We sell building kits for children online, straight to parents. We want a peg-programmed coding robot toy, built as a small forklift, that teaches sequences without a screen.

1. Volume: 100,000 kits a year. Aim for a factory cost of US$9 without cells, to sell at about US$40.
2. Children set the program with pegs, without tools. It must command forward, reverse, left turn, right turn, pause, lift and lower.
3. Give every command at least 30 steps. The program repeats by itself; one pass takes 15 to 40 seconds.
4. Pegs pull off with less than 10 N.
5. Lift 30 g by at least 20 mm and keep it level, without tipping over. The load sits on our toy pallet, 113 mm wide and 68 mm long, with its deck's underside 9 mm above the floor.
6. Drive at no more than 100 mm/s, so that it can be caught at a table's edge.
7. At most 240 mm high and 130 mm wide; 348 g with cells and load.
8. Run at 3 V from two AAA cells, using about 1 W at work. The cells must need a tool to reach (EN IEC 62115).
9. Stripped gears are our commonest return. Children will hold the wheels, stop the program by hand and pick the robot up by its head; nothing may break.
10. Parents build it at home with one small cross-head screwdriver, with no soldering or liquid glue.
11. We replace lost pieces by post, so repeat the same piece where possible.
12. The maker is a plastics moulder that buys in small metal and electrical parts. The tooling budget allows side-moving cores in one mould only.

---

## Four tracks under 240 mm

The program needs four tracks: left wheel, right wheel, reverse and lift. Each gets 40 steps of 9°. Sizes below are in mm; x runs rearward from the axle and heights start at the floor.

| Choice | Taken | Weighed | Why it loses |
|---|---|---|---|
| Program carrier | Ring with pegs on its rim and both faces, 96 across | Straight strip | 40 steps of 7.5 make 300, and it stops at its end |
| | | Disc with all tracks on one face | With the innermost at radius 33 and the rest 8 apart, it is about 2 × (33 + 24 + 4) = 122 across, and the robot about 243 high |
| Steering | One motor; a slipping clutch and a brake at each wheel | Differential with two brakes | Holding both wheels stops the motor, and the program with it |
| | | A motor for each wheel | A second motor and switch contacts, against a US$9 aim |
| Reverse | Shifting gears | Reversing the motor | The program would run backwards too |
| Lift | Parallelogram | Single arm | It tilts the load by the 34° that it swings |

The cost aim settles the layout: one motor turns the ring and drives the wheels, and pegs give all the commands.

## A ring without a hub

The ring has a 48 bore and is 17 wide. Side pegs stand up to 18.7 from its mid-plane, so arms to a central hub would have to pass outside them. Instead, four acetal clips run in grooves in its faces, beneath the pegs' overhang. Each tongue enters 1.4. Pinching a clip turns it 9° and lifts the tongue's outer edge by 11.15 × sin 9° = 1.7, which frees the ring. The pivot lies level with the tongue's flanks, so a radial load from the ring doesn't open the clip.

An arch over the ring carries the head and swings back 70° for access. Two latches hold it shut.

## From 12,000 rpm to one program pass

Four stages of 36/10 give 168:1. Equal stages let one compound gear serve three places. Gears of 34/10 and 78/10, with an idler between, bring the ring to 3.6⁴ × 3.4 × 7.8 = 4,454:1. That is 2.7 rpm, or 22 s a pass, with the motor unloaded.

The wheels turn 10.2 times as fast as the ring: 27.5 rpm × π × 48 gives 69 mm/s.

The reverser is a rocker round a 16-tooth gear. One 12-tooth idler drives the axle forwards and a pair drives it backwards. A reverse peg throws the rocker 19.8°. The ring's drive branches off before it, so the program always runs one way.

## What each axis needs and gets

| Axis | Need | Available |
|---|---|---|
| Ring | Under 0.3 N m, estimated with the fork's peg and both brakes' pegs pressing at once | 0.7 mN m × 4,454 × 0.45 = 1.4 N m; a clutch limits it to 0.93 |
| Fork | 0.74 N × 47.8 = 35 N mm; with a 20 lever and the peg at 48, 0.084 N m at the ring | 0.93 N m |
| Each wheel | Rolling drag | About 25 N mm, estimated: 1 N at the tread |
| Brake return | Lift the slider | 1.1 N, and 1.9 N when pressed |

The fork's 0.74 N includes an estimated 45 g of forklift. With the ring held and both wheels slipping, the motor needs about 0.5 + 0.25 = 0.75 mN m, well below its 3.5 mN m stall.

## Letting children hold it

The ring's drive gear turns its pinion through three springy arms in 24 notches. They slip at 140 N mm. At the pinion's 5 radius that is 28 N on the teeth, so the idler's post carries at most 2 × 28 / cos 20° = 60 N. The post therefore runs on as a 4 stud into a socket in the right chassis side.

Each wheel has a toothed face clutch. Its spring is compressed by 3.4 at 0.69 N/mm, giving 2.3 N.

A side peg presses a shoe down by 3.8. The shoe drives a pawl 3 deep into a 15-tooth wheel on the hub. With one wheel held the robot turns about it; with both held it pauses.

## Lifting without tipping

Links of 48.5 swing from 44° to 10° below level: 48.5 × (sin 44° − sin 10°) = 25 of lift. The raised load's centre lies about 140 ahead of the axle, a tipping moment of 0.29 N × 140 = 41 N mm before the fork's own weight. Two rollers, 58.5 ahead of the axle and 0.8 off the floor, catch the robot.

## Materials under a two-plate budget

At 100,000 a year, moulding suits nearly every piece. Most walls are 1.6, which also holds down mass.

| Pieces | Material | Process | What it asks of the shape |
|---|---|---|---|
| Chassis, belly, gearbox shells, arch, fork, ring, pegs | ABS | Injection moulding | Two halves, draft, one opening direction |
| Head base | ABS | Injection moulding with slides | Cross holes for the face's pins and the ears' screws: the one mould with side cores |
| Gears, clutches, clips, brake sliders and shoes, latches | Acetal | Injection moulding | Gate marks clear of running faces |
| Tyres | TPE | Injection moulding | Stretched over the rim |
| Neck pad; fork pads | Rubber; foam | Die cutting | Flat outlines |
| Springs | Spring steel | Coiling | Closed ends |
| Switch board | FR4 | Circuit board | Slides into chassis slots |

Acetal serves most of the pieces that slide or flex often. Shafts run in moulded holes; rolling bearings would add cost at these loads.

## Bought parts and wiring

The motor is a size 130 can, 20.1 × 15.1 × 25. The holder, switch, plug, steel shafts, washer and 8 tail ball are also bought. All 17 screws are 2.3 × 8 and take one driver.

The cells sit in the head. Their two-wire lead runs down the back of the arch under a clip, with slack at the hinge, to a plug on the board. The slide switch lies in the plus side. A 0.5 A resettable fuse belongs there too but isn't in the model yet: the board needs a place for it. Motor wires come soldered.

## Building and reprogramming

1. Fill and close the gearbox, then add the outer gears, the reverser and the ring.
2. Fit the belly halves and ring clips to the chassis sides. Lay axle parts, gearbox, clip struts and board in the right side, and close it with the left.
3. Add side pegs, brakes, outriggers, nose brackets and wheels.
4. Close the head with its ears and their screws, trap its neck between the arch halves, and plug in the lead.
5. Build the fork on the nose.

To change the program, open the arch, pinch the clips and lift out the ring.

## Check against the brief

| Need | Verdict |
|---|---|
| Volume | Not yet shown. Moulding suits 100,000 a year; the maker's cavities and cycle times have to be worked out against it |
| US$9 | Not costed. One motor, no control electronics, plain bearings and shared gears serve it, but mouldings, bought parts and packing must be priced before release |
| Commands, tool-free pegs | Provided for in the layout; braking and shifting to be tested |
| 30 steps, repeating | Met: 40 |
| 15 to 40 s | 22 s unloaded, about 28 s at 0.7 mN m; to be tested |
| Pegs under 10 N | Estimated 1.5 to 8 N; to be tested |
| Lift 20, level | To be measured under load: 25 − 1 = 24 after the pallet's clearance, or about 22 and tilted by 0.8° if the robot tips onto its rollers, in each case less the play in ring, lever and links |
| 30 g without tipping | To be tested on the rollers |
| Pallet | Provided for: the tops of tines and tine sockets are at 8, for 9 − 8 = 1 of clearance; at 9 they would have none. The tines' tips start 1.2 lower. This costs 1 of lift and some stiffness, and driving in is still to be tested |
| 100 mm/s | Met: 69 unloaded |
| 240 high, 130 wide | Met with the arch shut: about 217 at any head angle; 115 wide. While the arch swings open, the head can pass at about 240 |
| 348 g | Missed: about 389 g, estimated. Before release, the mouldings must lose at least 389 − 348 = 41 g, to be confirmed by weighing, starting with the 1.6 walls of chassis, belly and arch. How thin each can go has to be worked out, as it costs strength and takes weight from behind the axle |
| 3 V, 1 W | 3 V met; 3 V × 0.3 A = 0.9 W, to be tested |
| Cells behind a tool | A screw through each ear; to be tested to the standard |
| Held wheels or ring | Clutches limit the load; slip torques, and side pegs held by hand, to be tested |
| Lifted by the head | To be tested: the neck's 10 ball sits behind a 9.2 mouth |
| Home building | One driver; board and motor come soldered. To do without liquid glue, the fork's foam pads must have self-adhesive backs; hand force for the press fits to be tested |
| Repeated pieces | In part: 3 compound gears, 10 pins of 2 kinds, 36 pegs of 4 kinds and 17 screws of 2 kinds repeat. 13 pieces still come as left and right; which of them can be made alike has to be worked out |
| Side cores in one mould | Met: head base only |

The model doesn't yet have the changes due before release: its mouldings still have the 41 g, its board has no fuse, and its foam pads have no adhesive backs.

Weak spots still open:

- Play and give can leave only about 1 of the pawl's 3 engaged, by estimate. Whether that holds a wheel against its clutch's 25 N mm has to be worked out; if not, slider and shoe must be stiffer.
- The pawl waits for a gap, up to 24° of wheel or 10 of travel. On a 97.5 track, turns can differ by 6°. A brake wheel with more teeth would narrow this; how shallow they may get is to be calculated.
- The fork has no upper stop, so a hand can lift it beyond the pegs' 34°. A peg can then come down on the lever's upper prong and push the fork on; whether it jams is to be tested. If it does, the nose brackets need an upper stop.

design.py (build123d, millimetres) builds the pieces and their assembly, and ends with product, the parts list, where each made piece names the folder of its shop programs. Its other words: bodies: what moves as one, the first standing still; joins: how the copies of a body hold; joints: a tree, each at 0 in the pose drawn; holds_by: the pair that keeps a setting, or hand, or load; flexible: thin and springy; stops: copies that meet at the end of a range; loops: pins that close a linkage; couples: gears, screws, belts and cables; followers: pushed along until they touch; rolls: how it runs on the floor; springs: their two ends; cables: drawn only; order: each copy with the way it comes from, and how far; show: about six seconds of the product at work; along: threaded on before the wire is fixed; prop: only held or worked on; limbs: a latch, tab or flap that bends as part of its piece; yearly: how many are made in a year; spec: the ratings, loads, sizes and flows of such a product; turn: leaves its place by turning; drives: what moves each axis; tools: tool points with their payload. Part 1 of 4:

FILE: design.py
"""Peg-programmed coding robot, forklift build: one motor turns a pegged ring that steers, reverses and lifts."""
import functools
import math

from build123d import *


# The robot drives toward -x. Side pieces are drawn in the side view: X to the rear, Y up, Z out of the left side.
SIDE = Location(Plane.XZ)


def polar(radius, angle, about=(0, 0)):
    return about[0] + radius * math.cos(math.radians(angle)), about[1] + radius * math.sin(math.radians(angle))


def bearing(a, b):
    return math.degrees(math.atan2(b[1] - a[1], b[0] - a[0]))


def turned(point, angle, about=(0, 0)):
    return polar(math.dist(about, point), bearing(about, point) + angle, about)


def apex(a, from_a, b, from_b, hand=1):
    """The point at these distances from a and b, to the left (1) or right (-1) of the line from a to b."""
    base = math.dist(a, b)
    return polar(from_a, bearing(a, b) + hand * math.degrees(math.acos((base**2 + from_a**2 - from_b**2) / (2 * base * from_a))), a)


# Moulding and fits
WALL, RIB = 1.6, 1.2
DRAFT, FINE = 1, 0.6  # degrees: open walls; deep walls, ribs and bores
PLAY, GAP, TIGHT, LEAD, GRIP = 0.2, 0.2, 0.06, 0.3, 2.5  # running fit, end float, press fit, lead-in, a press fit's straight land
CRUSH, CRUSH_D = 0.07, 0.6  # crush ribs bring a press fit to 0.2, twice what a moulding strays
SCREW_D, SCREW_L, PILOT, CLEAR, HEAD_ROOM = 2.3, 8, 1.8, 2.6, 5.2  # tapping screw 2.3 x 8
FLANGE_D, UNDER_HEAD = 8, 2.4
POST_D, POST_BOSS = 4, 7  # the kit's plug-on posts

# Wheels and axle
WHEEL_D, RIM_D, TYRE_IN, TYRE_W, HALF_WIDTH = 48, 43.2, 44, 9.5, 57.5
AXLE, TYRE_STRETCH = (0, WHEEL_D / 2), 0.021
CUP_D, CUP_BORE, CUP_IN, CUP_OUT, SLEEVE_IN = 25.6, 23.2, 5, 38, 30
JOURNAL_D, WHEEL_HEX, AXLE_D, STUB_D = 6, 4.8, 4.4, 3
AXLE_GEAR_HALF, AXLE_WEB, AXLE_RIM, AXLE_HUB_D = 2.5, 1, 9, 5.6  # the axle gear's two rims run in the cups
CLUTCH_D, CLUTCH_R, CLUTCH_TEETH, CLUTCH_RISE, CLUTCH_FLANK = 20, (7.2, 9.7), 12, 0.8, 30  # wheel clutches
DOGS, DOG_R, DOG_W, DOG_L, BELL_D, CLUTCH_TRAVEL, SPRING_SEAT = 3, 6.6, 1.6, 8, 18.8, 1.4, 8
CLUTCH_BACK, AXLE_COLLAR = AXLE_WEB + CLUTCH_RISE + WALL, SLEEVE_IN - GAP - WALL
HUB_D, SLEEVE_D, SPOKES, SPOKE_IN = 8.6, 9, 6, TYRE_IN + 2
NOTCHES, NOTCH_R, NOTCH_Z = 15, (9.2, 13), (38.8, 43)  # brake wheel
BALL_D, BALL_AT = 8, (83.5, 4)

# Coding ring and pegs
RING = (27.5, 101)
BORE_R, GROOVE_R, RIB_R, RIM_R = 24, (29.5, 33), 34.5, 40.2
RING_HALF, RIM_FACE, RIM_BACK, GEAR_BACK, STUD_Z = 8.5, 4.5, -2.3, -6.5, 1.2
STEPS = 40
STEP = 360 / STEPS
STUD_D, STUD_R, PEG_R, RIDGE = 2.8, 43.5, 48, 0.9
PEG_PLAY, PEG_BEAD, PEG_PINCH, PEG_SLIT, SKIRT_END = 0.1, 0.22, 0.15, 1.2, 5.8  # every peg slides on, and a bead on a springy wall holds it
PEG_DRAW = PEG_PLAY / 2 + 0.02  # the bead draws a peg's post against one side of its hole
SIDE_HOLE_R, SIDE_HOLE_D, SIDE_PEG_R = 26.7, 3, 33
BACK_HOLE_R, BACK_HOLE_D, BACK_PEG_R, BACK_SLOT, BACK_FLOOR, BLADE_T = 37.2, 2.4, 40.5, (35.4, 38.9, -0.65, 0.65), -0.6, 1
START, MARK_PIN, MARK_HALF = -3, 1.8, SKIRT_END - GAP  # the program counts steps from the start mark, which ends short of the pegs' skirts
TASK_CODE = [9, 10, 12, 13, 14, 15, 16, 17, 19, 29, 30, 31, 32, 33, 34, 35]
LEFT_PAIRS, LEFT_SINGLES = [0, 9, 11, 18, 27, 29, 38], [4.5, 19.5, 33.5, 34.5]
RIGHT_PAIRS, RIGHT_SINGLES = [5, 7, 18, 27, 29], [19.5]  # those that stand behind left pegs pause the robot
REVERSE_CODE = [36, 37, 38]

# Ring clips, along a radius of the ring
CLIP_ANGLES = (222, -31)
CLIP_PIVOT, CLIP_POST, CLIP_END, CLIP_W = 44, 51, 54, 9
CLIP_IN, CLIP_OUT, CLIP_TIP, CLIP_PIN, CLIP_SWING, RING_PLAY = 8.8, 11, 7.1, 2.2, 9, 0.15
CLIP_AXIS, CLIP_MID = 7.9, (CLIP_IN + CLIP_OUT) / 2  # the pivot lies level with the tongue's flanks, so no load on the ring opens a clip
CAP_IN, CAP_D, CAP_H = 26.6, 10, 2.6
STRUT_D, STRUT_END, STRUT_HALF, STRUT_NECK, STRUT_HEAD, FOOT_T = 4, 7.4, 3, (2, 1.2), 3, 1.5  # a strut closes the seats of two clips
LEAF_R, LEAF_T, LEAF_NOSE, DETENT_FLANK = 54.4, 0.9, (53.55, 9.2), 30  # its leaves hold them shut or open
ARM_FROM, ARM_TO, ARM_W, ARM_IN, ARM_OUT, BRIDGE, END_WALL = 35, 58, 17, 9.5, 17, (42.5, 46), 56.5

# Gears: the kit's 36/10 reduction at module 0.5
FINE_M, M, PINION, REDUCER = 0.5, 1, 10, 36
RING_T, RING_IDLER_T, RING_DRIVE_T, SUN_T, IDLER_T, AXLE_T, NOSE_T = 78, 18, 34, 16, 12, 26, 24
MESH = FINE_M * (PINION + REDUCER) / 2
SUN, RING_DRIVE, MOTOR = (28, 35), (58, 50), (52.7, 23.5)
OUTPUT = apex(SUN, (SUN_T + PINION) / 2, RING_DRIVE, (RING_DRIVE_T + PINION) / 2, -1)
LAYSHAFT = apex(OUTPUT, MESH, MOTOR, MESH)
RING_IDLER = apex(RING, (RING_T + RING_IDLER_T) / 2, RING_DRIVE, (RING_IDLER_T + PINION) / 2)
NOSE_GEAR = polar((AXLE_T + NOSE_T) / 2, 143, AXLE)
SHAFT_D, SUN_POST, DRIVE_POST, IDLER_POST, SCREW_POST = 2, 4, 3.4, 3.6, 5
IDLER_SEAT = RIM_BACK - 2.4
IDLER_STUD, STUD_SOCKET = 4, 3  # the idler's post runs on into the right chassis side, which keeps it upright when the ring is held
GEAR_FACE, GEAR_STEP, COMPOUND_L, MOTOR_PINION_L, IDLER_HALF = 2, 2.4, 4.6, 4.2, 2
REDUCER_GATE_R, SLIP_GATE_R, GATE_ROOM = 7.6, 9, 0.6  # the gears' gate marks run in grooves
SUN_Z, OUTPUT_Z, OUTPUT_FACE, DRIVE_Z, DRIVE_BORE = (-2, 6), (2.4, 11.4), 4, (11.8, 15), 9

# Overload clutch in the ring drive gear: it slips at 140 N mm, which is 0.9 N m at the ring
SLIP_R, SLIP_RISE, SLIP_TEETH, SLIP_FLANKS, SLIP_Z = 12.5, 0.7, 24, (40, 20), (10.2, 13.4)
SLIP_ARMS, SLIP_ARM_R, SLIP_SPAN, SLIP_TORQUE = 3, (9.7, 12.2), 80, 0.14

# Tumbler reverser
THROW, OVERTHROW, REVERSE_ARM = 19, 0.8, 18  # for 3 degrees of the throw neither idler touches the axle gear
TUMBLE = THROW + OVERTHROW  # the pegs throw it past full mesh by what the ring lifts in its clips
FORWARD = apex(SUN, (SUN_T + IDLER_T) / 2, AXLE, (AXLE_T + IDLER_T) / 2, -1)
REVERSE = turned(apex(SUN, REVERSE_ARM, AXLE, (AXLE_T + IDLER_T) / 2), THROW, SUN)
BETWEEN = apex(SUN, (SUN_T + IDLER_T) / 2, REVERSE, IDLER_T)
TUMBLER_Z, KEEPER_Z = (-4.7, -2.9), (2.2, 3.8)
SUN_SLEEVE, SLEEVE_END, WASHER_T = 6.2, SUN_Z[1] + GAP, 0.8  # the tumbler's sleeve runs on the post, and the sun gear on the sleeve
FEELER_D, FEELER_ROOT, FEELER_Z, CRANK, CRANK_D = 3, 4.4, (5.6, 8.6), (32, 48.5), 5
CRANK_BACK = TUMBLER_Z[0] - RIB
FEELER = turned(polar(BACK_PEG_R + FEELER_D / 2, -70, RING), TUMBLE, SUN)
STOP_R, STOP_ANGLE, STOP_D, STOP_FOOT = 10, 118, 2.6, 4.4

# Gearbox
MOTOR_D, MOTOR_FLATS, MOTOR_L, MOTOR_BOSS, MOTOR_SHAFT_L, MOTOR_TAB = 20.1, 15.1, 25, 6.1, 9, 6.6  # size 130 can motor
MOTOR_PILOT, MOTOR_RIBS = 6.25, [(50, 29.5), (46.4, 20.7)]  # the seat takes an FA-130: its 6.15 boss, and its rear boss and shaft end between the ribs
PLATE_Z, CASE_FLOOR = -9, -20.4
PLATE_BACK = PLATE_Z - WALL
LEVELS = [PLATE_BACK - GAP - k * GEAR_STEP for k in range(4)]
CASE_SCREWS = [(33, 47.5), (66.3, 29.3)]
OUTPUT_L, OUTPUT_TIP, LAYSHAFT_L, LAYSHAFT_END = 40, 17.8, 14, CASE_FLOOR - 1

# Chassis
HALF, BOX_HALF, HORN_HALF, PAN_HALF = 24, 13, 8.7, 6.6
SEAM = 20  # between the chassis sides and the belly
SIDE_OUTLINE = [(-40, 22), (-28, 22), (-28, 52), (2, 56), (13, 52.5), (6, 33), (6, SEAM), (55.5, SEAM), (55.5, 27), (49, 32), (50, 36.3), (62.4, 44.4), (73, 55),
                (81, 66), (79, 70), (70, 64), (62, 68.5), (42, 66.5), (36, 58), (9, 58), (1, 64), (-3.6, 66.2), (-11.2, 59.5), (-19.8, 69), (-25, 69), (-25, 60), (-40, 60)]
FLANK_RIBS = [(51.6, 49.7), (56.9, 53.5), (61.8, 56.4)]
FLANK_OUTLINE = [(46, 34), ((66, 48.7), (79.6, 66)), (77.5, 68), (69, 60), ((59, 55.5), (46, 46))]
BOX_OUTLINE = [(72, 56), (82, 50), (91, 59), (91, 85), (81, 85), (80, 78.5), (72, 65)]
PAN_OUTLINE = [(-29, 22), (-24, 18), (-13, 15), (-8, 27), (-15, 41), (-23, 43), (-27, 30)]
NOSE_X, NOSE_R, WINDOW_Z, WINDOW_HALF = -40, 9, (28, 55), 11
FRONT_SCREW, REAR_SCREW, TAIL_SCREW = (-21, 62), (82, 55), (80.5, 13)
BRACKET_POSTS, OUTRIGGER_POSTS = [(-27, 76), (-33.5, 47)], [(-32, 29.5), (-22, 22)]
BELLY_PINS, BELLY_PIN_D = [(19, 23.2), (30, 23.2)], 3
BELLY_X, BELLY_Z, BELLY_R = (13.4, 66), 8, 11
HOOD_X, HOOD_PROUD, HOOD_KNEE, HOOD_BACK, HOOD_R = (41, 77.5), 0.5, 16, 50, 8  # the right half is hooded over the gearbox
TAIL_OUTLINE, TAIL_HALF = [(60, 11), (74, 8), (78, 1.8), (90.5, 1.8), (84, 16.5), (75, 18.6), (63, 19.5)], 5.4

# Board, switch and socket
BOARD_X, BOARD_Z, BOARD_W, BOARD_H, BOARD_T = 82.5, 68.5, 25, 17, 1.6
SWITCH_AT, SOCKET_AT, MOTOR_PADS = (0, -3.6), (0, 3.6), [(-8, -5.5), (-8, -1.3)]
SWITCH_TRAVEL, SWITCH_PITCH, SWITCH_LUGS, SOCKET_PITCH = 2, 2, 4.1, 2

# Brakes, drawn pressed
BRAKE_X, BRAKE_LIFT, BRAKE_FLOAT = 20, 3.8, 0.1
PAWL_ANGLE, PAWL_DEPTH, PAWL_FLANK, PAWL_LAND = 75.3, 3, 30, 0.4  # the pawl drops between the brake wheel's teeth, deeper than ring, shoe and slider give way
CAM_ANGLE, CAM_LAND, CAM_RAMP, CAM_RISE, CAM_Z = 262, 0.8, 40, BRAKE_LIFT + 1, (14.5, 19.2)  # the shoe's nose is shorter than a step, so it reads each peg and each gap
LINK_ROOT, LINK_TIP, SHOE_PIVOT = (-3, 61), (10.5, 66.4), (BRAKE_X, 56.7)
SLIDER_IN, SLIDER_OUT, BRAKE_LINK_IN, EYE_L = 28, 39.5, 26, 3
GUIDE_Z, GUIDE_W, CHEEK_Z, SPRING_TOP, BRAKE_PIN_D = (28, 36), 6, (44, 48), 47.5, 3
BARREL_W, BARREL_Z, SPRING_IN = 9.8, (22, 50), 34
FIN_X, FINS, FIN_PITCH = 28.4, 4, 2.4

# Arch and latch
HINGE, HINGE_D, ARCH_SWING = (88, 93), 4.4, 70
CROWN_R, CROWN_HALF, CROWN_TOP, LEG_R, LEG_IN, LEG_OUT = (52, 64), 10, 162, (44.5, 63), 9, 16
ARCH_SCREWS = [(27, 157.3), (67, 142)]
ARCH_TUBES = [((45.5, 157.5), 6.4, 32), ((77.5, 152), 4.8, 21), ((92, 103), 8, 18)]  # place, diameter, reach; the first is on the left only
TAB_AT, TAB_ANGLE, TAB_NOSE, TAB_Z, TAB_W, TAB_ROOT = (84, 81.5), -34, 15.5, 19.5, 4.4, (6.2, 9)
TAB_HOOK, TAB_CATCH, TAB_SWING, TAB_STALK = 11.5, 1, 8.5, 1.2
LEAD_CLIP_D = 9.6

# Head, about the neck's ball: x to the rear, z up
NECK, NECK_D, NOD, LEAN = (24.5, 169), 10, 21, 19
NECK_EYE, NECK_HALF, SPIGOT_D, NECK_PAD, PAD_SQUEEZE = 7, 2.6, 4.6, (6, 2), 0.5
HEAD_FRONT_X, HEAD_HEEL, HEAD_RAKE, HEAD_TAPER, HEAD_HALF, HEAD_Z, HEAD_SEAM = -18, 16.5, 0.2, 0.14, 28.3, (2, 33.5), 16.5
HEAD_NAPE, NAPE_TAPER = 11.5, 0.25  # it narrows behind the ears
EAR_X, EAR_D, EAR_BOSS, EAR_IN, EAR_H = -3, 27, 23.6, 29, 4.6
LUG_R, LUG_D, LUG_T, LUG_FOOT, LUG_FLOOR = 20, 7, 2.4, 1, 1.4
LOCK, LOCK_D, LOCK_FACE = (EAR_X + LUG_R, HEAD_SEAM), 5, EAR_IN - LUG_FOOT  # a screw in each ear's lug locks the cells in (EN IEC 62115)
EYE_Y, EYE_D, EYE_TIP, EYE_L_OUT, DOME_D, FACE_T, COLLAR_H = 14.3, 23, 18.5, 11, 18.6, 2, 2.5
FACE_PINS, FACE_PIN_D = [(-20, 6.5), (20, 6.5)], 3
SHELF_Z, SHELF_POSTS = NECK_D / 2 + NECK_PAD[1] - PAD_SQUEEZE, [(0, -9.6), (0, 9.6)]
LEAD_D, LEAD_HOLE, LEAD_GRIP = 1.2, (12, 8), (13.6, 14, 5.4)
HOLDER, HOLDER_X, HOLDER_PINS, CELL_PITCH, CELL_D, CELL_L = (52, 24.5, 12), -1, [(-12, -5.75), (12, 5.75)], 11.5, 10.3, 44.3  # two AAA cells (IEC LR03)
HEAD = Pos(NECK[0], 0, NECK[1]) * Rot(0, -NOD, 0) * Rot(LEAN, 0, 0)

# Forklift
UPPER, LOWER, LINK_L, LINK_W, LINK_IN, LINK_T, DROOP, LIFT = (-38, 96), (-38, 66), 48.5, 9, 28, 5, 44, 35
UPPER_END, LOWER_END = polar(-LINK_L, DROOP, UPPER), polar(-LINK_L, DROOP, LOWER)
CROSS_D, KEY_W, KEY_R, BUSH_D = 4, 1.6, 3, 8.4
CHEEK_IN, CHEEK_OUT, PIVOT_D, PIVOT_L = 14.8, 19.8, 3.6, 10.5
LEVER_SPLIT, LEVER_BACK, LEVER_ROOM = 3, -2, 12
BEAK, RUNNER = [(15.9, 4.6), (19.2, 4.9), ((20.1, 4.5), (20.4, 3.5))], ((22.5, -6), (22.6, -18))  # a peg takes the beak square on, and the last one lets the runner down
FORK_STOP = turned((LOWER[0] - 12, LOWER[1] - LINK_W / 2 - POST_D / 2), DROOP, LOWER)
UPRIGHT_X, UPRIGHT_Z, UPRIGHT_IN, UPRIGHT_OUT = (-85, -79.6), (9, 61.5), 23.4, 42.4
BARS, BAR_SIZE, PAD_SIZE, PAD_CORNER = [(-77, 54), (-77, 40)], (3, 7), (3, 17, 44), 0.8
TINE_Z, TINE_IN, TINE_OUT, SOCKET_END, TONGUE_END, TINE_END, TINE_PIN = (2.6, 8), 31, 37, -111.5, -95.5, -140, (-104, 5.3)  # the tops clear the standing pallet's deck by 1
RUNGS, RUNG_EYE, RUNG_STUD = [(9.6, 0), (15, 0), (21.5, 0.8), (38, 0.8), (45, -0.8), (53, 0.8), (60.9, 0)], 27.3, 38  # height and slant of each
FOOT_END, FOOT_PEG, TENON_L = -72, (-83.6, -73.4, 4.2, 7.4), 4  # the tine socket's tenon
ROLLER, ROLLER_D, ROLLER_IN, BEAM_IN, BEAM_OUT = (-58.5, 9.4), 17.2, 40.6, 46, 50.4  # the rollers only touch down when a load tips the robot

# The load
PALLET_X, PALLET_L, PALLET_W, DECK_T, BLOCK = -126.5, 68, 113, 1.2, (35.2, 26.4, 24.5)


# Sketches
def disc(at, d):
    return Sketch([Face(Wire.make_circle(d / 2, Plane(origin=(*at, 0))))])


def patch(points, r=0):
    with BuildSketch() as sketch:
        area = sum(a[0] * b[1] - a[1] * b[0] for a, b in zip(points, [*points[1:], points[0]]))
        Polygon(*(points if area > 0 else points[::-1]), align=None)
        if r:
            fillet(sketch.vertices(), r)
    return sketch.sketch


def oblong(x0, x1, y0, y1, r=0):
    return patch([(x0, y0), (x1, y0), (x1, y1), (x0, y1)], r)


def strip(a, b, width):
    with BuildSketch() as sketch:
        with Locations(Location(((a[0] + b[0]) / 2, (a[1] + b[1]) / 2), bearing(a, b))):
            SlotCenterToCenter(math.dist(a, b), width)
    return sketch.sketch


def curved(*steps):
    """An outline through points; a pair of points is an arc through the first to the second."""
    with BuildSketch() as sketch:
        with BuildLine():
            last = steps[0]
            for step in (*steps[1:], steps[0]):
                if isinstance(step[0], tuple):
                    ThreePointArc(last, *step)
                    last = step[1]
                elif math.dist(last, step) > 1e-6:
                    Line(last, step)
                    last = step
        make_face()
    return sketch.sketch


def sector(r0, r1, a0, a1, about=(0, 0)):
    mid = (a0 + a1) / 2
    return curved(polar(r0, a0, about), polar(r1, a0, about), (polar(r1, mid, about), polar(r1, a1, about)), polar(r0, a1, about), (polar(r0, mid, about), polar(r0, a0, about)))


def hexagon(across):
    return patch([polar(across / math.sqrt(3), 60 * k) for k in range(6)])


def keyed(extra=0.0, at=(0, 0)):
    """The cross shaft's section: round, with a key."""
    return Pos(*at) * (disc((0, 0), CROSS_D + extra) + oblong(-KEY_R - extra / 2, 0, -(KEY_W + extra) / 2, (KEY_W + extra) / 2))


def inset(outline, by=WALL):
    with BuildSketch() as sketch:
        add(outline)
        offset(amount=-by, kind=Kind.INTERSECTION)
    return sketch.sketch


def teeth(count, module=M):
    """20 degree involute teeth with backlash for moulding; the first tooth points along X."""
    pitch, involute = module * count / 2, lambda a: math.tan(a) - a
    base, tip, root = pitch * math.cos(math.radians(20)), pitch + 0.95 * module, pitch - 1.25 * module
    half = lambda r: math.degrees((math.pi / 4 - 0.05) * module / pitch + involute(math.radians(20)) - involute(math.acos(base / r)))
    foot = base if base > root + 0.15 * module else max(root, base)
    low, neck, edges = foot if foot < root + 0.15 * module else root, half(foot) * (0.92 if count < 14 else 1), []
    for k in range(count):
        at = lambda r, a: Vector(*polar(r, k * 360 / count + a))
        for hand in (-1, 1):
            edges.append(Edge.make_three_point_arc(at(foot, hand * half(foot)), at(pitch, hand * half(pitch)), at(tip, hand * half(tip))))
            if low < foot:
                edges.append(Edge.make_line(at(low, hand * neck), at(foot, hand * half(foot))))
        edges += [Edge.make_line(at(tip, -half(tip)), at(tip, half(tip))), Edge.make_line(at(low, neck), at(low, 360 / count - neck))]
    face = Face(Wire.combine(edges)[0])
    return Sketch([face if face.normal_at().Z > 0 else -face])


# Features
def prism(outline, z0, z1, lean=DRAFT):
    """The outline at z0, drawn to z1; it narrows on the way by the draft."""
    solids = []
    for face in outline.faces():
        solid = Solid.extrude(Pos(Z=z0) * face, (0, 0, z1 - z0))
        walls = [f for f in solid.faces() if abs(f.normal_at().Z) < 0.5]
        solids.append(solid.draft(walls, Plane((0, 0, z0), z_dir=(0, 0, z1 - z0)), lean) if lean else solid)
    return Part(solids)


def pad(outline, z0, z1, lean=DRAFT):
    add(prism(outline, z0, z1, lean))


def pocket(outline, z0, z1, lean=DRAFT):
    add(prism(outline, z0, z1, lean), mode=Mode.SUBTRACT)


def pin(at, d, z0, z1, lean=0):
    """A round pin with a lead-in at its tip, z1."""
    body = prism(disc(at, d), z0, z1, lean).solid()
    add(body.chamfer(LEAD, None, body.edges().filter_by(GeomType.CIRCLE).sort_by_distance((*at, z1))[:1]))


def hole(at, d, z0, z1):
    pocket(disc(at, d), z0, z1, 0)


def waist(d, run):
    """What the draft leaves of a diameter after this length."""
    return d - 2 * abs(run) * math.tan(math.radians(FINE))


def bore(at, d, z0, z1):
    """A drafted hole that is d at its narrow end, z1."""
    pocket(disc(at, 2 * d - waist(d, z1 - z0)), z0, z1, FINE)


def crush_ribs(outline, z0, z1, way=-1, proud=CRUSH):
    """Ribs along a hole (-1) or a pin (1): three or six round a circle, or one on every other flat."""
    edges, middle, count = outline.wire().order_edges(), tuple(outline.center())[:2], 3 if outline.area < 100 else 6
    sunk = lambda p: tuple(p - (p - Vector(middle)).normalized() * way * (CRUSH_D / 2 - proud))[:2]
    if len(edges) == 1:
        ribs = [disc(sunk(edges[0] @ (k / count)), CRUSH_D) for k in range(count)]
    else:
        ribs = [Location(at, bearing(middle, at)) * oblong(-CRUSH_D / 2, CRUSH_D / 2, -0.2, 0.2) for at in (sunk(edge @ 0.5) for edge in edges[::2])]
    pad(Sketch(ribs), z0, z1, 0)


def post(at, d, z0, z1):
    """A pin that is pressed home: a straight, ribbed land, then draft."""
    land = z0 + math.copysign(GRIP, z1 - z0)
    pad(disc(at, d), z0, land, 0)
    pin(at, d, land, z1, 2)
    crush_ribs(disc(at, d), z0, land - math.copysign(LEAD, z1 - z0), 1)


def socket(outline, z0, z1, lean=FINE):
    land = z0 + math.copysign(GRIP, z1 - z0)
    pocket(outline, z0, land, 0)
    pocket(outline, land, z1, lean)


def grip(outline, z0, z1, proud=CRUSH):
    """A ribbed hole that a plain pin is pressed into."""
    if abs(z1 - z0) > 2 * GRIP:
        socket(outline, z0, z1)
    else:
        pocket(outline, z0, z1, 0)
    crush_ribs(outline, z0, z1, -1, proud)


def pilot(at, z0, z1):
    pocket(disc(at, PILOT + 0.05), z0, z1, FINE)


def bead(at, way, z):
    """The section of a bead at z, on a wall that stands at X = at and faces along X (1) or against it (-1)."""
    foot, crest = at - way * GAP, at + way * PEG_BEAD
    return Plane.XZ * patch([(foot, z - 0.6), (at, z - 0.6), (crest, z - 0.15), (crest, z + 0.25), (at, z + 0.85), (foot, z + 0.85)])


def gusset(at, angle, reach, z0, z1):
    """A rib that stands up to z1 at this point, and slopes away to z0."""
    slope = Plane.XZ * prism(patch([(0, z0), (reach, z0), (0, z1)]), -RIB, RIB, 0)
    add(Location(at, angle) * (slope & prism(oblong(-1, reach + 1, -RIB / 2, RIB / 2), z0, z1, FINE)))


def rounded(solid, edges, r):
    return solid.solid().fillet(r, edges)


def top_edges(solid):
    return solid.faces().sort_by(Axis.Z)[-1].outer_wire().edges()


def screw_seat(at, top, face=0.0):
    """Counterbore and clearance hole for a screw that comes from +Z."""
    pocket(disc(at, HEAD_ROOM + 0.4), top, face + UNDER_HEAD, FINE)
    hole(at, CLEAR, face, face + UNDER_HEAD)


def radial(angle):
    """From a clip's own frame (X along the ring's radius) to the side view."""
    return Location(RING, angle)


def spoked_gear(count, z0, z1, hub, journal, spokes=4):
    """A module 1 wheel: rim, web, hub and spokes."""
    mid = (z0 + z1) / 2
    pad(teeth(count), z0, z1, 0)
    bays = disc((0, 0), M * count - 6) - disc((0, 0), hub) - [strip((0, 0), polar(count, 45 + 360 * k / spokes), RIB) for k in range(spokes)]
    pocket(bays, z1, mid + 0.7, 0)
    pocket(bays, z0, mid - 0.7, 0)
    bore((0, 0), journal, z1, z0)


# Chassis
@functools.cache
def chassis_side():
    """What both sides share, drawn as the left one."""
    inner = HALF - WALL
    plate = patch(SIDE_OUTLINE)
    skin, room = prism(plate, 0, HALF, FINE), prism(inset(plate), 0, inner, FINE)
    skin, room = (rounded(s, top_edges(s).sort_by(Axis.X)[:1], r) for s, r in ((skin, NOSE_R), (room, NOSE_R - WALL)))
    flank = curved(*FLANK_OUTLINE)
    bulge, shroud = prism(flank, inner, HALF + 3, 3), disc(AXLE, M * AXLE_T + 6.6)
    with BuildPart() as side:
        add(skin)
        add(bulge.solid().chamfer(2.2, None, top_edges(bulge).sort_by(SortBy.LENGTH)[-1:]))  # crowned rear flank
        pad(patch(BOX_OUTLINE), 0, BOX_HALF, FINE)  # switch box
        pad(strip((HINGE[0] - 1.5, 82), HINGE, 8.4), 0, HORN_HALF, FINE)  # horn for the arch
        pad(disc(FRONT_SCREW, 9.4), 0, HALF, FINE)
        pad(patch([(-21.5, 68.6), (-17, 65.4), (-14.7, 58.6), (-24.4, 57.2), (-24.7, 63)]), HALF, HALF + 0.4, 30)  # facet round the front screw
        for _, y in (BRACKET_POSTS[1], OUTRIGGER_POSTS[0]):  # the nose blends into the posts' seats
            pad(Pos(NOSE_X, y) * curved((0.6, 0), ((3.4, 3.2), (9.5, 4.4)), (9.5, -4.4), ((3.4, -3.2), (0.6, 0))), HALF - 7, HALF, 7)
        for at in FLANK_RIBS:
            gusset(at, 128, 4.6, HALF, HALF + 2.8)
        pad(strip((46.9, 59), (52.4, 61.4), 1.4), HALF, HALF + 1.5, 3)
        pad(disc((39, 38.7), 4) - disc((39, 38.7), 1.8), HALF, HALF + 1.5, 3)
        for angle in CLIP_ANGLES:  # clip arms
            arm = patch([(ARM_FROM, -ARM_W / 2 + 1.5), (ARM_FROM + 1.5, -ARM_W / 2), (ARM_TO, -ARM_W / 2), (ARM_TO, ARM_W / 2), (ARM_FROM + 1.5, ARM_W / 2), (ARM_FROM, ARM_W / 2 - 1.5)])
            pad(radial(angle) * arm, ARM_IN, ARM_OUT)
        pad(strip(BRACKET_POSTS[0], (-23.2, 68.4), 2.6), LEVER_ROOM, HALF - 3, FINE)  # web to the nose bracket's post
        add(room, mode=Mode.SUBTRACT)
        pocket(inset(flank, 2.6) - disc(RING_DRIVE, DRIVE_BORE + 3.6), inner, HALF, 0)
        pocket(inset(patch(BOX_OUTLINE)), 0, BOX_HALF - WALL, FINE)
        pocket(strip((HINGE[0] - 0.8, 87.6), HINGE, 4.4), 0, HORN_HALF - WALL, FINE)
        pad(patch([(73.2, 66), (80.4, 66.2), (81.6, 73), (78.3, 74.5)]), BOX_HALF - 1, HALF - 0.5)  # gussets tie the rear clip arm and the switch box to the flank
        pad(radial(CLIP_ANGLES[1]) * oblong(CLIP_PIVOT + 2.6, ARM_TO - 0.4, -ARM_W / 2 - 2.2, 2.3 - ARM_W / 2), ARM_IN, inner - 0.4)
        pocket(patch([(76.2, 67.6), (78.9, 67.6), (79.8, 72), (78.7, 72)]), ARM_IN, inner - 1)
        # The walls give way to the ring, the gears and the gearbox
        pocket(disc(RING, 2 * PEG_R + 3), 0, ARM_IN, FINE)
        pocket(patch([(3, 30), (3, 53.5), (12, 62), (40, 69), (62.5, 69.4), (70, 64.6), (70, 58), (60, 47)]) + disc(RING_DRIVE, M * RING_DRIVE_T + 4), 0, DRIVE_Z[1] + 0.8, FINE)
        pocket(patch([(4, 18), (58, 18), (69, 49), (66, 52), (14, 40), (4, 30)]), 0, inner, FINE)
        pocket(oblong(-31, -26, 25, 50), 0, inner - 2, FINE)
        pocket(oblong(NOSE_X - 1, NOSE_X + 3, *WINDOW_Z), 0, WINDOW_HALF, FINE)
        for y0, y1 in ((23, WINDOW_Z[0] - 1.4), (WINDOW_Z[1] + 1.4, 59)):  # ribs behind the window frame
            pad(oblong(NOSE_X + 3.3, NOSE_X + 4.8, y0, y1), 21.6, 0, FINE)
        # Pan under the axle gear, and the axle's cup
        pan = patch(PAN_OUTLINE) + (shroud & patch([(-20, 0), (10, 0), (10, 19), (-20, 28)]))
        pad(pan, 0, PAN_HALF)
        pocket(inset(shroud) + disc(NOSE_GEAR, M * NOSE_T + 4) + patch([(-26.6, 22.6), (-23.2, 19.4), (-12, 16.4), (-10, 27), (-25, 30)]), 0, CUP_IN)
        cup = prism(disc(AXLE, CUP_D + 0.6), CUP_IN, CUP_OUT, FINE)
        add(rounded(cup, top_edges(cup), 1.5))
        pocket(disc(AXLE, CUP_BORE), CUP_IN, CUP_OUT - WALL, FINE)
        pad(disc(AXLE, SLEEVE_D), CUP_OUT - WALL, SLEEVE_IN, FINE)
        pad(disc(AXLE, SLEEVE_D), CUP_OUT, TYRE_IN - GAP)
        pocket(disc(AXLE, JOURNAL_D + PLAY), SLEEVE_IN, TYRE_IN, FINE)
        # Posts for the forklift
        for at, z in ((BRACKET_POSTS[0], LEVER_ROOM), (OUTRIGGER_POSTS[1], 0)):
            pad(disc(at, POST_BOSS + 0.4), z, HALF, FINE)
            pocket(disc(at, POST_D + 0.4), z, inner, FINE)
        for at in BRACKET_POSTS + OUTRIGGER_POSTS:
            post(at, POST_D, HALF, HALF + 4)
        # Seats of the clips
        for angle in CLIP_ANGLES:
            across = (-CLIP_W / 2 - 0.4, CLIP_W / 2 + 0.4)
            pad(radial(angle) * oblong(END_WALL - 0.5, ARM_TO, -5.6, 5.6), 0, ARM_IN + 0.5, FINE)  # the end wall carries the strut
            pad(radial(angle) * oblong(CLIP_PIVOT - 2.5, CLIP_PIVOT + 2.5, 0.1 - ARM_W / 2, ARM_W / 2 - 0.1), ARM_IN, CLIP_AXIS - 1, 0)  # cheeks for the pivot
            pocket(radial(angle) * oblong(ARM_FROM - 1, END_WALL, *across), 0, CLIP_OUT + 2.4, FINE)
            pocket(radial(angle) * oblong(ARM_FROM - 1, BRIDGE[0], across[0] - 0.1, across[1] + 0.1), ARM_OUT, CLIP_OUT, FINE)
            pocket(radial(angle) * oblong(BRIDGE[1], END_WALL, *across), ARM_OUT, CLIP_OUT, FINE)
            for way in (1, -1):  # fingers guide the ring's faces
                pad(radial(angle) * oblong(GROOVE_R[0] + 1.5, ARM_FROM + 2, *sorted((way * (across[1] + 0.25), way * (ARM_W / 2 - 1.4)))), RING_HALF + RING_PLAY, CLIP_OUT, 0)
            seat = (CLIP_PIN + PLAY) / 2
            pocket(radial(angle) * oblong(CLIP_PIVOT - seat, CLIP_PIVOT + seat, 1.2 - ARM_W / 2, ARM_W / 2 - 1.2), CLIP_AXIS - 1, CLIP_AXIS + seat, 0)
        # Brake guide and link post
        guide = oblong(BRAKE_X - GUIDE_W / 2 - 0.1, BRAKE_X + GUIDE_W / 2 + 0.1, *GUIDE_Z)
        pad(guide, HALF, SLIDER_OUT + GAP, FINE)
        pocket(inset(guide), inner, SLIDER_OUT - SCREW_L - 2, FINE)
        pilot((BRAKE_X, sum(GUIDE_Z) / 2), SLIDER_OUT + GAP, SLIDER_OUT - SCREW_L - 0.6)
        for way in (1, -1):  # rails under the slider, and cheeks beside it
            rail, cheek = BRAKE_X + way * 4.3, BRAKE_X + way * (BARREL_W + PLAY + WALL) / 2
            pad(oblong(rail - 0.7, rail + 0.7, BARREL_Z[0], BARREL_Z[1] + 1), HALF, SLIDER_IN - BRAKE_FLOAT)
            pad(oblong(cheek - WALL / 2 - 0.03, cheek + WALL / 2 + 0.03, *CHEEK_Z), HALF, SLIDER_IN + 3.5, FINE)
        pad(oblong(BRAKE_X - 0.7, BRAKE_X + 0.7, GUIDE_Z[1] - 0.5, SPRING_TOP - 0.5), HALF, SPRING_IN - 2.6, FINE)  # keeps the spring in its pocket
        pad(disc(LINK_ROOT, 6), HALF, BRAKE_LINK_IN - BRAKE_FLOAT)
        grip(disc(LINK_ROOT, BRAKE_PIN_D - TIGHT), BRAKE_LINK_IN - BRAKE_FLOAT, inner)
        # Arch pivot, latch root, board slot, switch and socket openings, belly pins
        pin(HINGE, HINGE_D, HORN_HALF, HORN_HALF + 7, FINE)
        root = Location(TAB_AT, TAB_ANGLE) * oblong(-TAB_STALK / 2, 1.5 * TAB_STALK, -TAB_W / 2, TAB_W / 2)
        pad(inset(root, -1.4), BOX_HALF - WALL, TAB_ROOT[0] - RIB)
        pocket(inset(root, -0.12), BOX_HALF, TAB_ROOT[1])  # its front wall backs the stalk against the hook's pull
        pocket(inset(root, TIGHT / 2), *TAB_ROOT, 0)
        pocket(oblong(BOARD_X - 0.1, BOARD_X + BOARD_T + 0.1, BOARD_Z - BOARD_H / 2 - 0.1, BOARD_Z + BOARD_H / 2 + 0.1), BOX_HALF - WALL - 1, BOARD_W / 2 + 0.1, 0)
        for (_, up), high, half in ((SWITCH_AT, 2.8, 2.6), (SOCKET_AT, 5.4, 3.4)):
            pocket(oblong(88, 92, BOARD_Z + up - high / 2, BOARD_Z + up + high / 2), 0, half)
        for at in BELLY_PINS:
            hole(at, BELLY_PIN_D + 0.1, inner, HALF)
        pocket(disc(RING_DRIVE, 6.4), HALF + 3, HALF, 0)
        # Screw bosses
        pad(disc(FRONT_SCREW, 8.6), inner, 0, FINE)
        pad(disc(REAR_SCREW, 7.6), BOX_HALF - WALL, 0, FINE)
        for angle in CLIP_ANGLES:  # the strut's neck lies in a notch, and its head behind the wall
            half = STRUT_NECK[0] + PLAY / 2
            pocket(radial(angle) * oblong(END_WALL - 1, ARM_TO + 0.5, -half, half), 0, STRUT_NECK[1] + 0.05, 0)
            pocket(radial(angle) * oblong(ARM_TO, ARM_TO + 1.4, -half, half), 0, STRUT_HEAD + GAP)
    return side.part


def make_chassis_left():
    with BuildPart() as side:
        add(chassis_side())
        screw_seat(FRONT_SCREW, HALF + 0.4)
        screw_seat(REAR_SCREW, BOX_HALF)
        pad(disc(NOSE_GEAR, 8), CUP_IN, IDLER_HALF + GAP)
        screw_seat(NOSE_GEAR, PAN_HALF, IDLER_HALF + GAP)
        mouth = SLEEVE_END + WASHER_T + GAP
        pad(disc(SUN, SUN_POST + 3.2), HALF - WALL, mouth, FINE)  # socket for the gearbox's post
        pocket(disc(SUN, SUN_POST + 0.5), HALF, mouth + 3, FINE)
        hole(SUN, waist(SUN_POST, mouth - TUMBLER_Z[0]) + 0.1, mouth, mouth + 3)
        pad(disc(OUTPUT, 5.2), HALF - WALL, OUTPUT_Z[1] + OUTPUT_FACE + GAP)  # outer bearing of the output shaft
        bore(OUTPUT, SHAFT_D + 0.1, OUTPUT_Z[1] + OUTPUT_FACE, HALF - WALL)
        pad(disc(RING_DRIVE, DRIVE_BORE + 1.8), HALF - WALL, DRIVE_Z[1] + GAP)  # journal of the ring drive gear and its pinion
        pin(RING_DRIVE, DRIVE_BORE - 0.15, DRIVE_Z[1] + GAP, SLIP_Z[0], FINE)
        pocket(disc(RING_DRIVE, 6), HALF, SLIP_Z[0] + WALL, FINE)
        for x, y in MOTOR_RIBS:  # they keep the motor in its cradle
            pad(oblong(x - 1.2, x + 1.2, y - RIB / 2, y + RIB / 2), HALF - WALL, PLATE_Z + MOTOR_L + GAP, FINE)
    return side.part


def make_chassis_right():
    with BuildPart() as side:
        add(mirror(chassis_side(), Plane.XY, mode=Mode.PRIVATE))
        pad(disc(NOSE_GEAR, 8), -CUP_IN, -IDLER_HALF - GAP)
        pin(NOSE_GEAR, SCREW_POST + 0.05, -IDLER_HALF - GAP, IDLER_HALF + GAP, FINE)
        pilot(NOSE_GEAR, IDLER_HALF + GAP, -CUP_IN)
        for at, top in ((FRONT_SCREW, HALF + 0.4), (REAR_SCREW, BOX_HALF)):
            pilot(at, 0, -7)
            pocket(disc(at, HEAD_ROOM), -top, -7 - WALL, FINE)
        for at in (SUN, RING_DRIVE):
            hole(at, DRIVE_POST + 0.1, WALL - HALF, -HALF)
        mouth = WALL + STUD_SOCKET - HALF
        pad(disc(RING_IDLER, IDLER_STUD + 2.6), WALL - HALF, mouth)  # socket for the idler's stud
        pocket(disc(RING_IDLER, IDLER_STUD + 0.1), mouth, WALL - HALF, FINE)
    return side.part


def belly_tub(wall):
    x0, x1, y0, r = BELLY_X[0] + wall, BELLY_X[1] - wall, BELLY_Z + wall, BELLY_R + 0.6 - wall
    top = SEAM + 2 + wall
    tub = prism(curved((x0, y0), (x1 - r, y0), (polar(r, -45, (x1 - r, y0 + r)), (x1, y0 + r)), (x1, top), (x0, top)), 0, HALF - wall, FINE)
    return rounded(tub, [e for e in top_edges(tub) if x0 + 1 < e.center().X and e.center().Y < top - 0.5], BELLY_R - wall)


def belly_hood(wall):
    level, front = BELLY_Z - HOOD_PROUD + HOOD_KNEE, HOOD_X[0] + wall
    knee, back = (lambda a, r=r: polar(r - wall, a, (HOOD_X[1] - r, level)) for r in (HOOD_KNEE, HOOD_BACK))
    hood = prism(curved((front, knee(-90)[1]), knee(-90), (knee(-45), knee(0)), (back(20), back(42 + wall)), (front, back(42 + wall)[1])), 0, HALF + HOOD_PROUD - wall, FINE)
    return rounded(hood, [e for e in top_edges(hood) if front + 1 < e.center().X and e.center().Y < back(30)[1]], HOOD_R - wall)


def belly_half(hooded=False):
    shells = (belly_tub, belly_hood) if hooded else (belly_tub,)
    root_bay = [(73.2, 9.7), (77.8, 9.7), (77.8, 15.8)] if hooded else [(66.5, 11), (74.5, 9.8), (76, 13), (75, 17.2), (67.5, 17.8)]
    with BuildPart() as belly:
        add([shell(0) for shell in shells])
        pad(patch(TAIL_OUTLINE, 0.8), 0, TAIL_HALF)
        for shell in shells:
            add(shell(WALL), mode=Mode.SUBTRACT)
        pocket(inset(patch(SIDE_OUTLINE[4:15]), -0.25) if hooded else oblong(0, 70, SEAM - 0.25, 30), 0, HALF + 1, FINE)
        pocket(oblong(12, 16, BELLY_Z + WALL + 0.4, 21), 0, 7)
        pad(oblong(BELLY_X[0] + 2.4, 33.5, SEAM - 3, 26.2), HALF - WALL - GAP, HALF - 2 * WALL - GAP, 0)  # tongue behind the chassis side
        pad(oblong(BELLY_X[0] + 2.4, 33.5, SEAM - 3, SEAM - 0.02), HALF - WALL - 1, HALF - 1, 0)
        for at in BELLY_PINS:
            pin(at, BELLY_PIN_D, HALF - WALL - GAP, HALF)
        for bay in ([(79, 3), (88.6, 3), (86.3, 8.4), (75.6, 8.4)], root_bay):
            pocket(patch(bay, 0.5), TAIL_HALF, WALL)
        pocket(patch([(83, 9.4), (86, 9.4), (84.8, 12)], 0.3), TAIL_HALF, TAIL_HALF - 2)
        if hooded:  # seam round the hood
            add((belly_hood(0) - belly_hood(0.3)) & prism(strip((61.4, 46.4), (71.6, 7), 0.9), HALF + 1, TAIL_HALF + 2, FINE), mode=Mode.SUBTRACT)
        with Locations(BALL_AT):
            Sphere((BALL_D + PLAY) / 2, mode=Mode.SUBTRACT)
    return belly.part


def make_belly_left():
    with BuildPart() as belly:
        add(belly_half())
        screw_seat(TAIL_SCREW, TAIL_HALF, 0.8)
        hole(TAIL_SCREW, CLEAR, 0, 1)
    return belly.part


def make_belly_right():
    with BuildPart() as belly:
        add(mirror(belly_half(hooded=True), Plane.XY, mode=Mode.PRIVATE))
        pilot(TAIL_SCREW, 0, -TAIL_HALF)
    return belly.part


def make_window_frame():
    high = (WINDOW_Z[1] - WINDOW_Z[0]) / 2
    opening = oblong(GAP - high, high - GAP, 0.1 - WINDOW_HALF, WINDOW_HALF - 0.1, 1)
    with BuildPart() as frame:
        pad(inset(opening, -2.8) & oblong(-20, 20, -WINDOW_HALF - 1.5, WINDOW_HALF + 1.5), 0, -1.4, 0)
        pad(opening, 0, 2.6, 0)
        pocket(oblong(2 - high, high - 2, 1.9 - WINDOW_HALF, WINDOW_HALF - 1.9, 3), 2.6, -1.4)
    return frame.part


# Ring clips
def make_clip():
    half, lip = CLIP_W / 2, (CLIP_OUT - CLIP_MID) * math.tan(math.radians(DETENT_FLANK))
    tongue = prism(sector(GROOVE_R[0] + RING_PLAY, GROOVE_R[1] - RING_PLAY, -6, 6), CLIP_IN, CLIP_TIP).solid()
    rib = patch([(30.6, CLIP_OUT), (30.8, CLIP_OUT + 1), (33.4, CLIP_OUT + 1.2), (35.6, CLIP_OUT + 3), (CLIP_PIVOT - 3, CLIP_OUT + 3), (CLIP_PIVOT - 3, CLIP_OUT)])
    brace = patch([(BRIDGE[1] + 0.06, CLIP_OUT), (BRIDGE[1] + 0.06, CLIP_OUT + 3), (CLIP_POST - 2, CAP_IN - 1), (CLIP_POST - 1.5, CAP_IN - 1), (CLIP_POST - 1.5, CLIP_OUT)])
    with BuildPart() as clip:
        pad(oblong(GROOVE_R[0] - 0.1, CLIP_POST + 2.5, -half, half, 0.6), CLIP_OUT, CLIP_IN, 0)
        add(tongue.chamfer(LEAD, None, tongue.faces().sort_by(Axis.Z)[0].edges()))
        for y in (0.7 - half, 0, half - 0.7):
            extrude(Pos(Y=y) * (Plane.XZ * rib), 0.7, both=True)
        pad(oblong(CLIP_POST - 2.4, CLIP_POST + 2.4, -3.4, 3.4, 0.8), CLIP_OUT, CAP_IN, FINE)
        for y in (-2, 2):  # the braces meet the arm's bridge when the clip is shut
            add(Pos(Y=y) * (Plane.XZ * prism(brace, -1, 1, 0)) & prism(oblong(BRIDGE[1] - 1, CLIP_POST, y - 0.7, y + 0.7), CLIP_OUT, CAP_IN, FINE))
        pad(oblong(CLIP_POST - 1.9, CLIP_POST + 1.9, -2.6, 2.6, 0.8), CAP_IN, CAP_IN + 1, 0)
        pilot((CLIP_POST, 0), CAP_IN + 1, CAP_IN - 6.2)
        pocket(oblong(CLIP_POST - 1, CLIP_POST + 0.8, -1.9, 1.9, 0.5), CLIP_IN, CAP_IN - 7.6, FINE)
        extrude(Plane.XZ * patch([(CLIP_END - lip, CLIP_IN), (CLIP_END, CLIP_MID), (CLIP_END - lip, CLIP_OUT)]), STRUT_HALF + 0.5, both=True)  # the lip clicks past the strut's leaf
        knuckle = (CLIP_PIVOT - CLIP_PIN / 2 + 0.05, CLIP_PIVOT + CLIP_PIN / 2 - 0.05)
        pad(oblong(*knuckle, -half, half), CLIP_IN, CLIP_AXIS, 0)
        extrude(Plane.XZ * (disc((CLIP_PIVOT, CLIP_AXIS), CLIP_PIN) & oblong(*knuckle, 0, CLIP_OUT)), ARM_W / 2 - 1.4, both=True)
    return clip.part


def make_clip_cap():
    with BuildPart() as cap:
        with BuildSketch(Plane.XZ):
            Polygon((CLEAR / 2, 0), (CAP_D / 2, 0), (CAP_D / 2, 1.4), (CAP_D / 2 - 0.6, 2), (3.6, 2.2), (3.2, CAP_H + 1), (2.4, CAP_H + 1), (2.4, CAP_H), (CLEAR / 2, CAP_H), align=None)
        revolve(axis=Axis.Z)
        pocket(oblong(-1.95, 1.95, -2.65, 2.65, 0.8), 0, 1, 0)
    return cap.part


def make_clip_strut():
    """X along the ring's radius, Y across the robot. Its feet lie under the pivots of two clips, and its rod stops their tails."""
    (nose, level), (neck, spine) = LEAF_NOSE, STRUT_NECK
    flank, sole = (LEAF_R - nose) / math.tan(math.radians(DETENT_FLANK)), CLIP_AXIS - (CLIP_PIN + PLAY) / 2
    leaf = patch([(LEAF_R, 0), (LEAF_R + LEAF_T, 0), (LEAF_R + LEAF_T, level + flank), (LEAF_R, level + flank), LEAF_NOSE, (LEAF_R, level - flank)])
    jaw = leaf + oblong(CLIP_PIVOT - 1.3, CLIP_POST, sole - FOOT_T, sole) + oblong(CLIP_POST, END_WALL - PLAY, 0, spine)
    with BuildPart() as strut:
        with Locations((CLIP_POST, 0)):
            Cylinder(STRUT_D / 2, 2 * STRUT_END, rotation=(90, 0, 0))
        for way in (1, -1):
            pad(jaw + jaw.mirror(Plane.XZ), 0, way * STRUT_HALF, 0)
            pad(oblong(END_WALL - 1, ARM_TO + 1, -spine, spine) + oblong(ARM_TO + 0.1, ARM_TO + 1.2, -STRUT_HEAD, STRUT_HEAD), 0, way * neck, 0)
    return strut.part


# Coding ring and pegs
def make_coding_ring():
    centre, places = (0, 0), [k * STEP for k in range(STEPS)]
    stud = patch([(RIM_R - 0.5, 0), (STUD_R, 0), (STUD_R, STUD_D / 2 - LEAD), (STUD_R - 0.5, STUD_D / 2), (RIM_R - 0.5, STUD_D / 2)])
    with BuildPart() as ring:
        for end, face in ((RING_HALF, RIM_FACE), (-RING_HALF, RIM_BACK)):
            pad(disc(centre, 2 * RIB_R) - disc(centre, 2 * BORE_R), STUD_Z, end)
            pad(disc(centre, 2 * RIM_R) - disc(centre, 2 * RIB_R - 2), STUD_Z, face)
        pad(teeth(RING_T) - disc(centre, 2 * RIB_R - 2), RIM_BACK, GEAR_BACK)
        for way in (1, -1):
            groove = disc(centre, 2 * GROOVE_R[1]) - disc(centre, 2 * GROOVE_R[0])
            pocket(groove, way * RING_HALF, way * 5)
            pocket(inset(groove, 0.2) - [strip(centre, polar(40, 45 * k + STEP / 2), RIB) for k in range(8)], way * 5, way * WALL / 2)
            socket(Sketch([disc(polar(SIDE_HOLE_R, a + STEP / 2), SIDE_HOLE_D) for a in places]), way * RING_HALF, way * WALL / 2, 2)
        socket(Sketch([disc(polar(BACK_HOLE_R, a), BACK_HOLE_D) for a in places]), RIM_FACE, BACK_FLOOR, 2)
        pocket(Sketch([Rot(Z=a + STEP / 2) * oblong(*BACK_SLOT) for a in places]), RIM_FACE, BACK_FLOOR, FINE)
        pad(disc(centre, 2 * (RIM_R + RIDGE)) - disc(centre, 2 * RIM_R - 1), STUD_Z - RIDGE / 2, STUD_Z + RIDGE / 2, 0)  # the ridge keys the task pegs
        with Locations((0, 0, STUD_Z)), PolarLocations(0, STEPS):
            add(Solid.revolve(stud.face(), 360, Axis.X))
        with Locations((BORE_R - 0.6, 0, STUD_Z)):
            Cylinder(MARK_PIN / 2, 2, rotation=(0, 90, 0))
        for angle in (45, 135, 225, 315):  # ribs in the bore count the steps off in tens
            for end in (MARK_HALF, -MARK_HALF):
                pad(disc(polar(BORE_R + 0.2, angle), 1.4), STUD_Z, end)
    return ring.part


def make_start_mark():
    with BuildPart() as mark:
        pad(oblong(-MARK_HALF - STUD_Z, MARK_HALF - STUD_Z, -1.9, 1.9, 0.5), 0, 1.7, 0)
        pocket(oblong(-10, 7, -0.5, 0.5), 1.7, 1.2, 0)
        grip(disc((0, 0), MARK_PIN - TIGHT / 3), 0, 1.2, 0.09)
        hole((0, 0), MARK_PIN + PLAY, 1.2, 1.7)
    return mark.part

def make_task_peg():
    """Stands on the rim with Z along the ring's radius and Y across the ring. The slit makes two jaws, which pinch the stud."""
    high, half, slope = PEG_R - RIM_R - 0.1, 3.3, STEP / 2
    long = (PEG_R - 0.4) * math.tan(math.radians(slope)) - 0.06
    with BuildPart() as peg:
        with BuildSketch(Plane.XY.offset(high - 0.4)):
            Rectangle(2 * long, 2 * half)
        with BuildSketch():
            Rectangle(2 * (long - (high - 0.4) * math.tan(math.radians(slope))), 2 * half - 0.3)
        loft()
        pad(oblong(-long, long, -half, half), high - 0.4, high, 35)
        for way in (1, -1):
            pocket(oblong(-2.3, 2.3, *sorted((way * (half - 1), way * 5))), 0, high - 1.3, 2)
        jaw = STUD_D / 2 - PEG_PINCH + PEG_BEAD
        pocket(disc((0, 0), 2 * jaw) + oblong(-5, 5, -PEG_SLIT / 2, PEG_SLIT / 2), 0, high - 1.3, FINE)
        for turn in (55, 235):
            revolve(Rot(Z=turn) * bead(jaw, -1, 0.8), Axis.Z, 70)
    return peg.part


def side_peg(steps):
    """A cam that stands off the ring's face, drawn about the ring's axis. Its skirt pinches the ring's bore against its posts."""
    span, skirt, back, root = steps * STEP / 2 - 0.1, BORE_R - 1.37, BORE_R + 0.05 - PEG_DRAW, 11.2
    cheeks = patch([polar(20, -span), polar(SIDE_PEG_R - 0.4, -span), polar(SIDE_PEG_R + 1, 2.4 - span), polar(SIDE_PEG_R + 1, span - 2.4), polar(SIDE_PEG_R - 0.4, span), polar(20, span)])
    with BuildPart() as peg:
        with BuildSketch(Plane.XZ):
            Polygon((skirt - 0.5, 11.6), (30.5, 18.7), (SIDE_PEG_R, 17.6), (SIDE_PEG_R - 0.05, 16.2), (29.5, 14.2), (back + 0.06, root), (back, SKIRT_END), (skirt + 0.1, SKIRT_END), (skirt, 10.8), (skirt - 0.45, 10.8), align=None)
        revolve(axis=Axis.Z)
        add(prism(cheeks, 18.7, SKIRT_END - 1, FINE), mode=Mode.INTERSECT)
        for k in range(steps):
            angle = (k - (steps - 1) / 2) * STEP
            at, land = polar(SIDE_HOLE_R - PEG_DRAW, angle), RING_HALF - GRIP
            pad(disc(at, SIDE_HOLE_D + 0.5), 13.8, RING_HALF, FINE)
            pad(disc(at, SIDE_HOLE_D - PEG_PLAY), RING_HALF, land, 0)
            pin(at, SIDE_HOLE_D - PEG_PLAY, land, 2.5, 2)
            pad(Rot(Z=angle) * oblong(back - 0.5, SIDE_HOLE_R - 1, -0.9, 0.9), root + 1.2, root - 0.6, FINE)  # web from the skirt to the post
            pad(Rot(Z=angle) * oblong(skirt - 0.42, skirt + 0.5, -0.5, 0.5), 11, SKIRT_END, FINE)  # rib
            revolve(Rot(Z=angle - 2.5) * bead(back + 0.02, 1, SKIRT_END + 0.7), Axis.Z, 5)
    return peg.part


def make_long_side_peg():
    return side_peg(2)


def make_short_side_peg():
    return side_peg(1)


def make_reverse_peg():
    """Its blade enters the next slot, and pinches the web between slot and hole."""
    face, at, tip, land = BACK_SLOT[2] + PEG_BEAD - PEG_PINCH + PEG_DRAW, (BACK_HOLE_R, PEG_DRAW), BACK_FLOOR + GAP, RIM_FACE - GRIP
    with BuildPart() as peg:
        pad(sector(RIB_R + 0.1, BACK_PEG_R, 1.1 - STEP / 2, STEP / 2 + 0.9), RIM_FACE, RING_HALF - 0.2, FINE)
        pocket(Rot(Z=1) * oblong(36, 39, -1.5, 1.5, 0.5), RING_HALF, RIM_FACE + WALL)
        pad(disc(at, BACK_HOLE_D - PEG_PLAY), RIM_FACE, land, 0)
        pin(at, BACK_HOLE_D - PEG_PLAY, land, tip, 2)
        with Locations(Location(polar(BACK_HOLE_R, STEP / 2), STEP / 2 + 90)):
            pad(oblong(face - 0.04, face + BLADE_T, -1.5, 1.5), RIM_FACE, tip, FINE)
            add(Solid.extrude((Pos(Y=-1.2) * bead(face + 0.01, -1, tip + 0.7)).face(), (0, 2.4, 0)))
    return peg.part


# Gearbox
def gear_room():
    return disc(OUTPUT, 20.2) + disc(LAYSHAFT, 20.2) + disc(MOTOR, 8)


def gate_track(at, radius, half):
    return disc(at, 2 * (radius + half)) - disc(at, 2 * (radius - half))


def motor_section(extra=0.0):
    return disc((0, 0), MOTOR_D + extra) & oblong(-15, 15, -(MOTOR_FLATS + extra) / 2, (MOTOR_FLATS + extra) / 2)


def make_gearbox_plate():
    stop = polar(STOP_R, STOP_ANGLE, SUN)
    outline = [(23, 31), (38, 23), (44, 14.2), (60.5, 14.2), (65, 20.5), (69.8, 27), (69.8, 32), (63, 44), (63, 66), (60, 68), (54, 67), (45, 53), (31, 51.5), (20, 46)]
    with BuildPart() as plate:
        pad(patch(outline, 1.5), PLATE_Z, PLATE_BACK, 0)
        pad((Pos(*MOTOR) * (motor_section(3.2) - motor_section(PLAY))) & oblong(46, 70, 0, 50), PLATE_Z, 1, FINE)  # motor cradle
        with BuildSketch(Plane.XY.offset(PLATE_Z)):  # its ribs key the can's flats
            with Locations(MOTOR), GridLocations(9, MOTOR_FLATS + RIB, 2, 2):
                Circle(RIB / 2 + 0.02)
        extrude(amount=4)
        pad(disc(OUTPUT, 5.2), PLATE_Z, OUTPUT_Z[0] - GAP, FINE)
        pad(disc(LAYSHAFT, 5.2), PLATE_Z, LAYSHAFT_END + LAYSHAFT_L + RIB)
        toward = bearing(OUTPUT, LAYSHAFT)
        pad(sector(1.4, 2.8, toward + 65, toward + 295, OUTPUT), PLATE_BACK, LEVELS[1] + GAP)  # spacer of the second gear
        pad(disc(SUN, 7), PLATE_Z, TUMBLER_Z[0] - GAP)
        pocket(disc(SUN, 3.6), PLATE_BACK, TUMBLER_Z[0] - 2)
        pin(SUN, SUN_POST, TUMBLER_Z[0] - GAP, SLEEVE_END + 4.3, FINE)
        pin(RING_DRIVE, DRIVE_POST, PLATE_Z, 0, FINE)
        pad(disc(stop, STOP_FOOT), PLATE_Z, TUMBLER_Z[0] - GAP)
        pin(stop, STOP_D, TUMBLER_Z[0] - GAP, TUMBLER_Z[1] + 0.3, FINE)
        pin(RING_IDLER, SCREW_POST + 0.05, PLATE_Z, IDLER_SEAT, FINE)
        pad(disc(RING_IDLER, SCREW_POST), PLATE_BACK, PLATE_BACK - 4.4)
        pin(RING_IDLER, IDLER_STUD, PLATE_BACK - 4.4, WALL + GATE_ROOM - HALF, FINE)
        pilot(RING_IDLER, IDLER_SEAT, PLATE_BACK - 3)
        hole(MOTOR, MOTOR_PILOT, PLATE_Z, PLATE_BACK)
        pocket(gate_track(LAYSHAFT, REDUCER_GATE_R, 1.2), PLATE_BACK, PLATE_BACK + GATE_ROOM - GAP, 0)
        bore(OUTPUT, SHAFT_D + 0.4, PLATE_BACK, -0.5)
        hole(OUTPUT, SHAFT_D + 0.15, -0.5, OUTPUT_Z[0])
        grip(disc(LAYSHAFT, SHAFT_D - TIGHT / 3), PLATE_BACK, LAYSHAFT_END + LAYSHAFT_L)
        for at in CASE_SCREWS:
            hole(at, CLEAR, PLATE_Z, PLATE_BACK)
    return plate.part
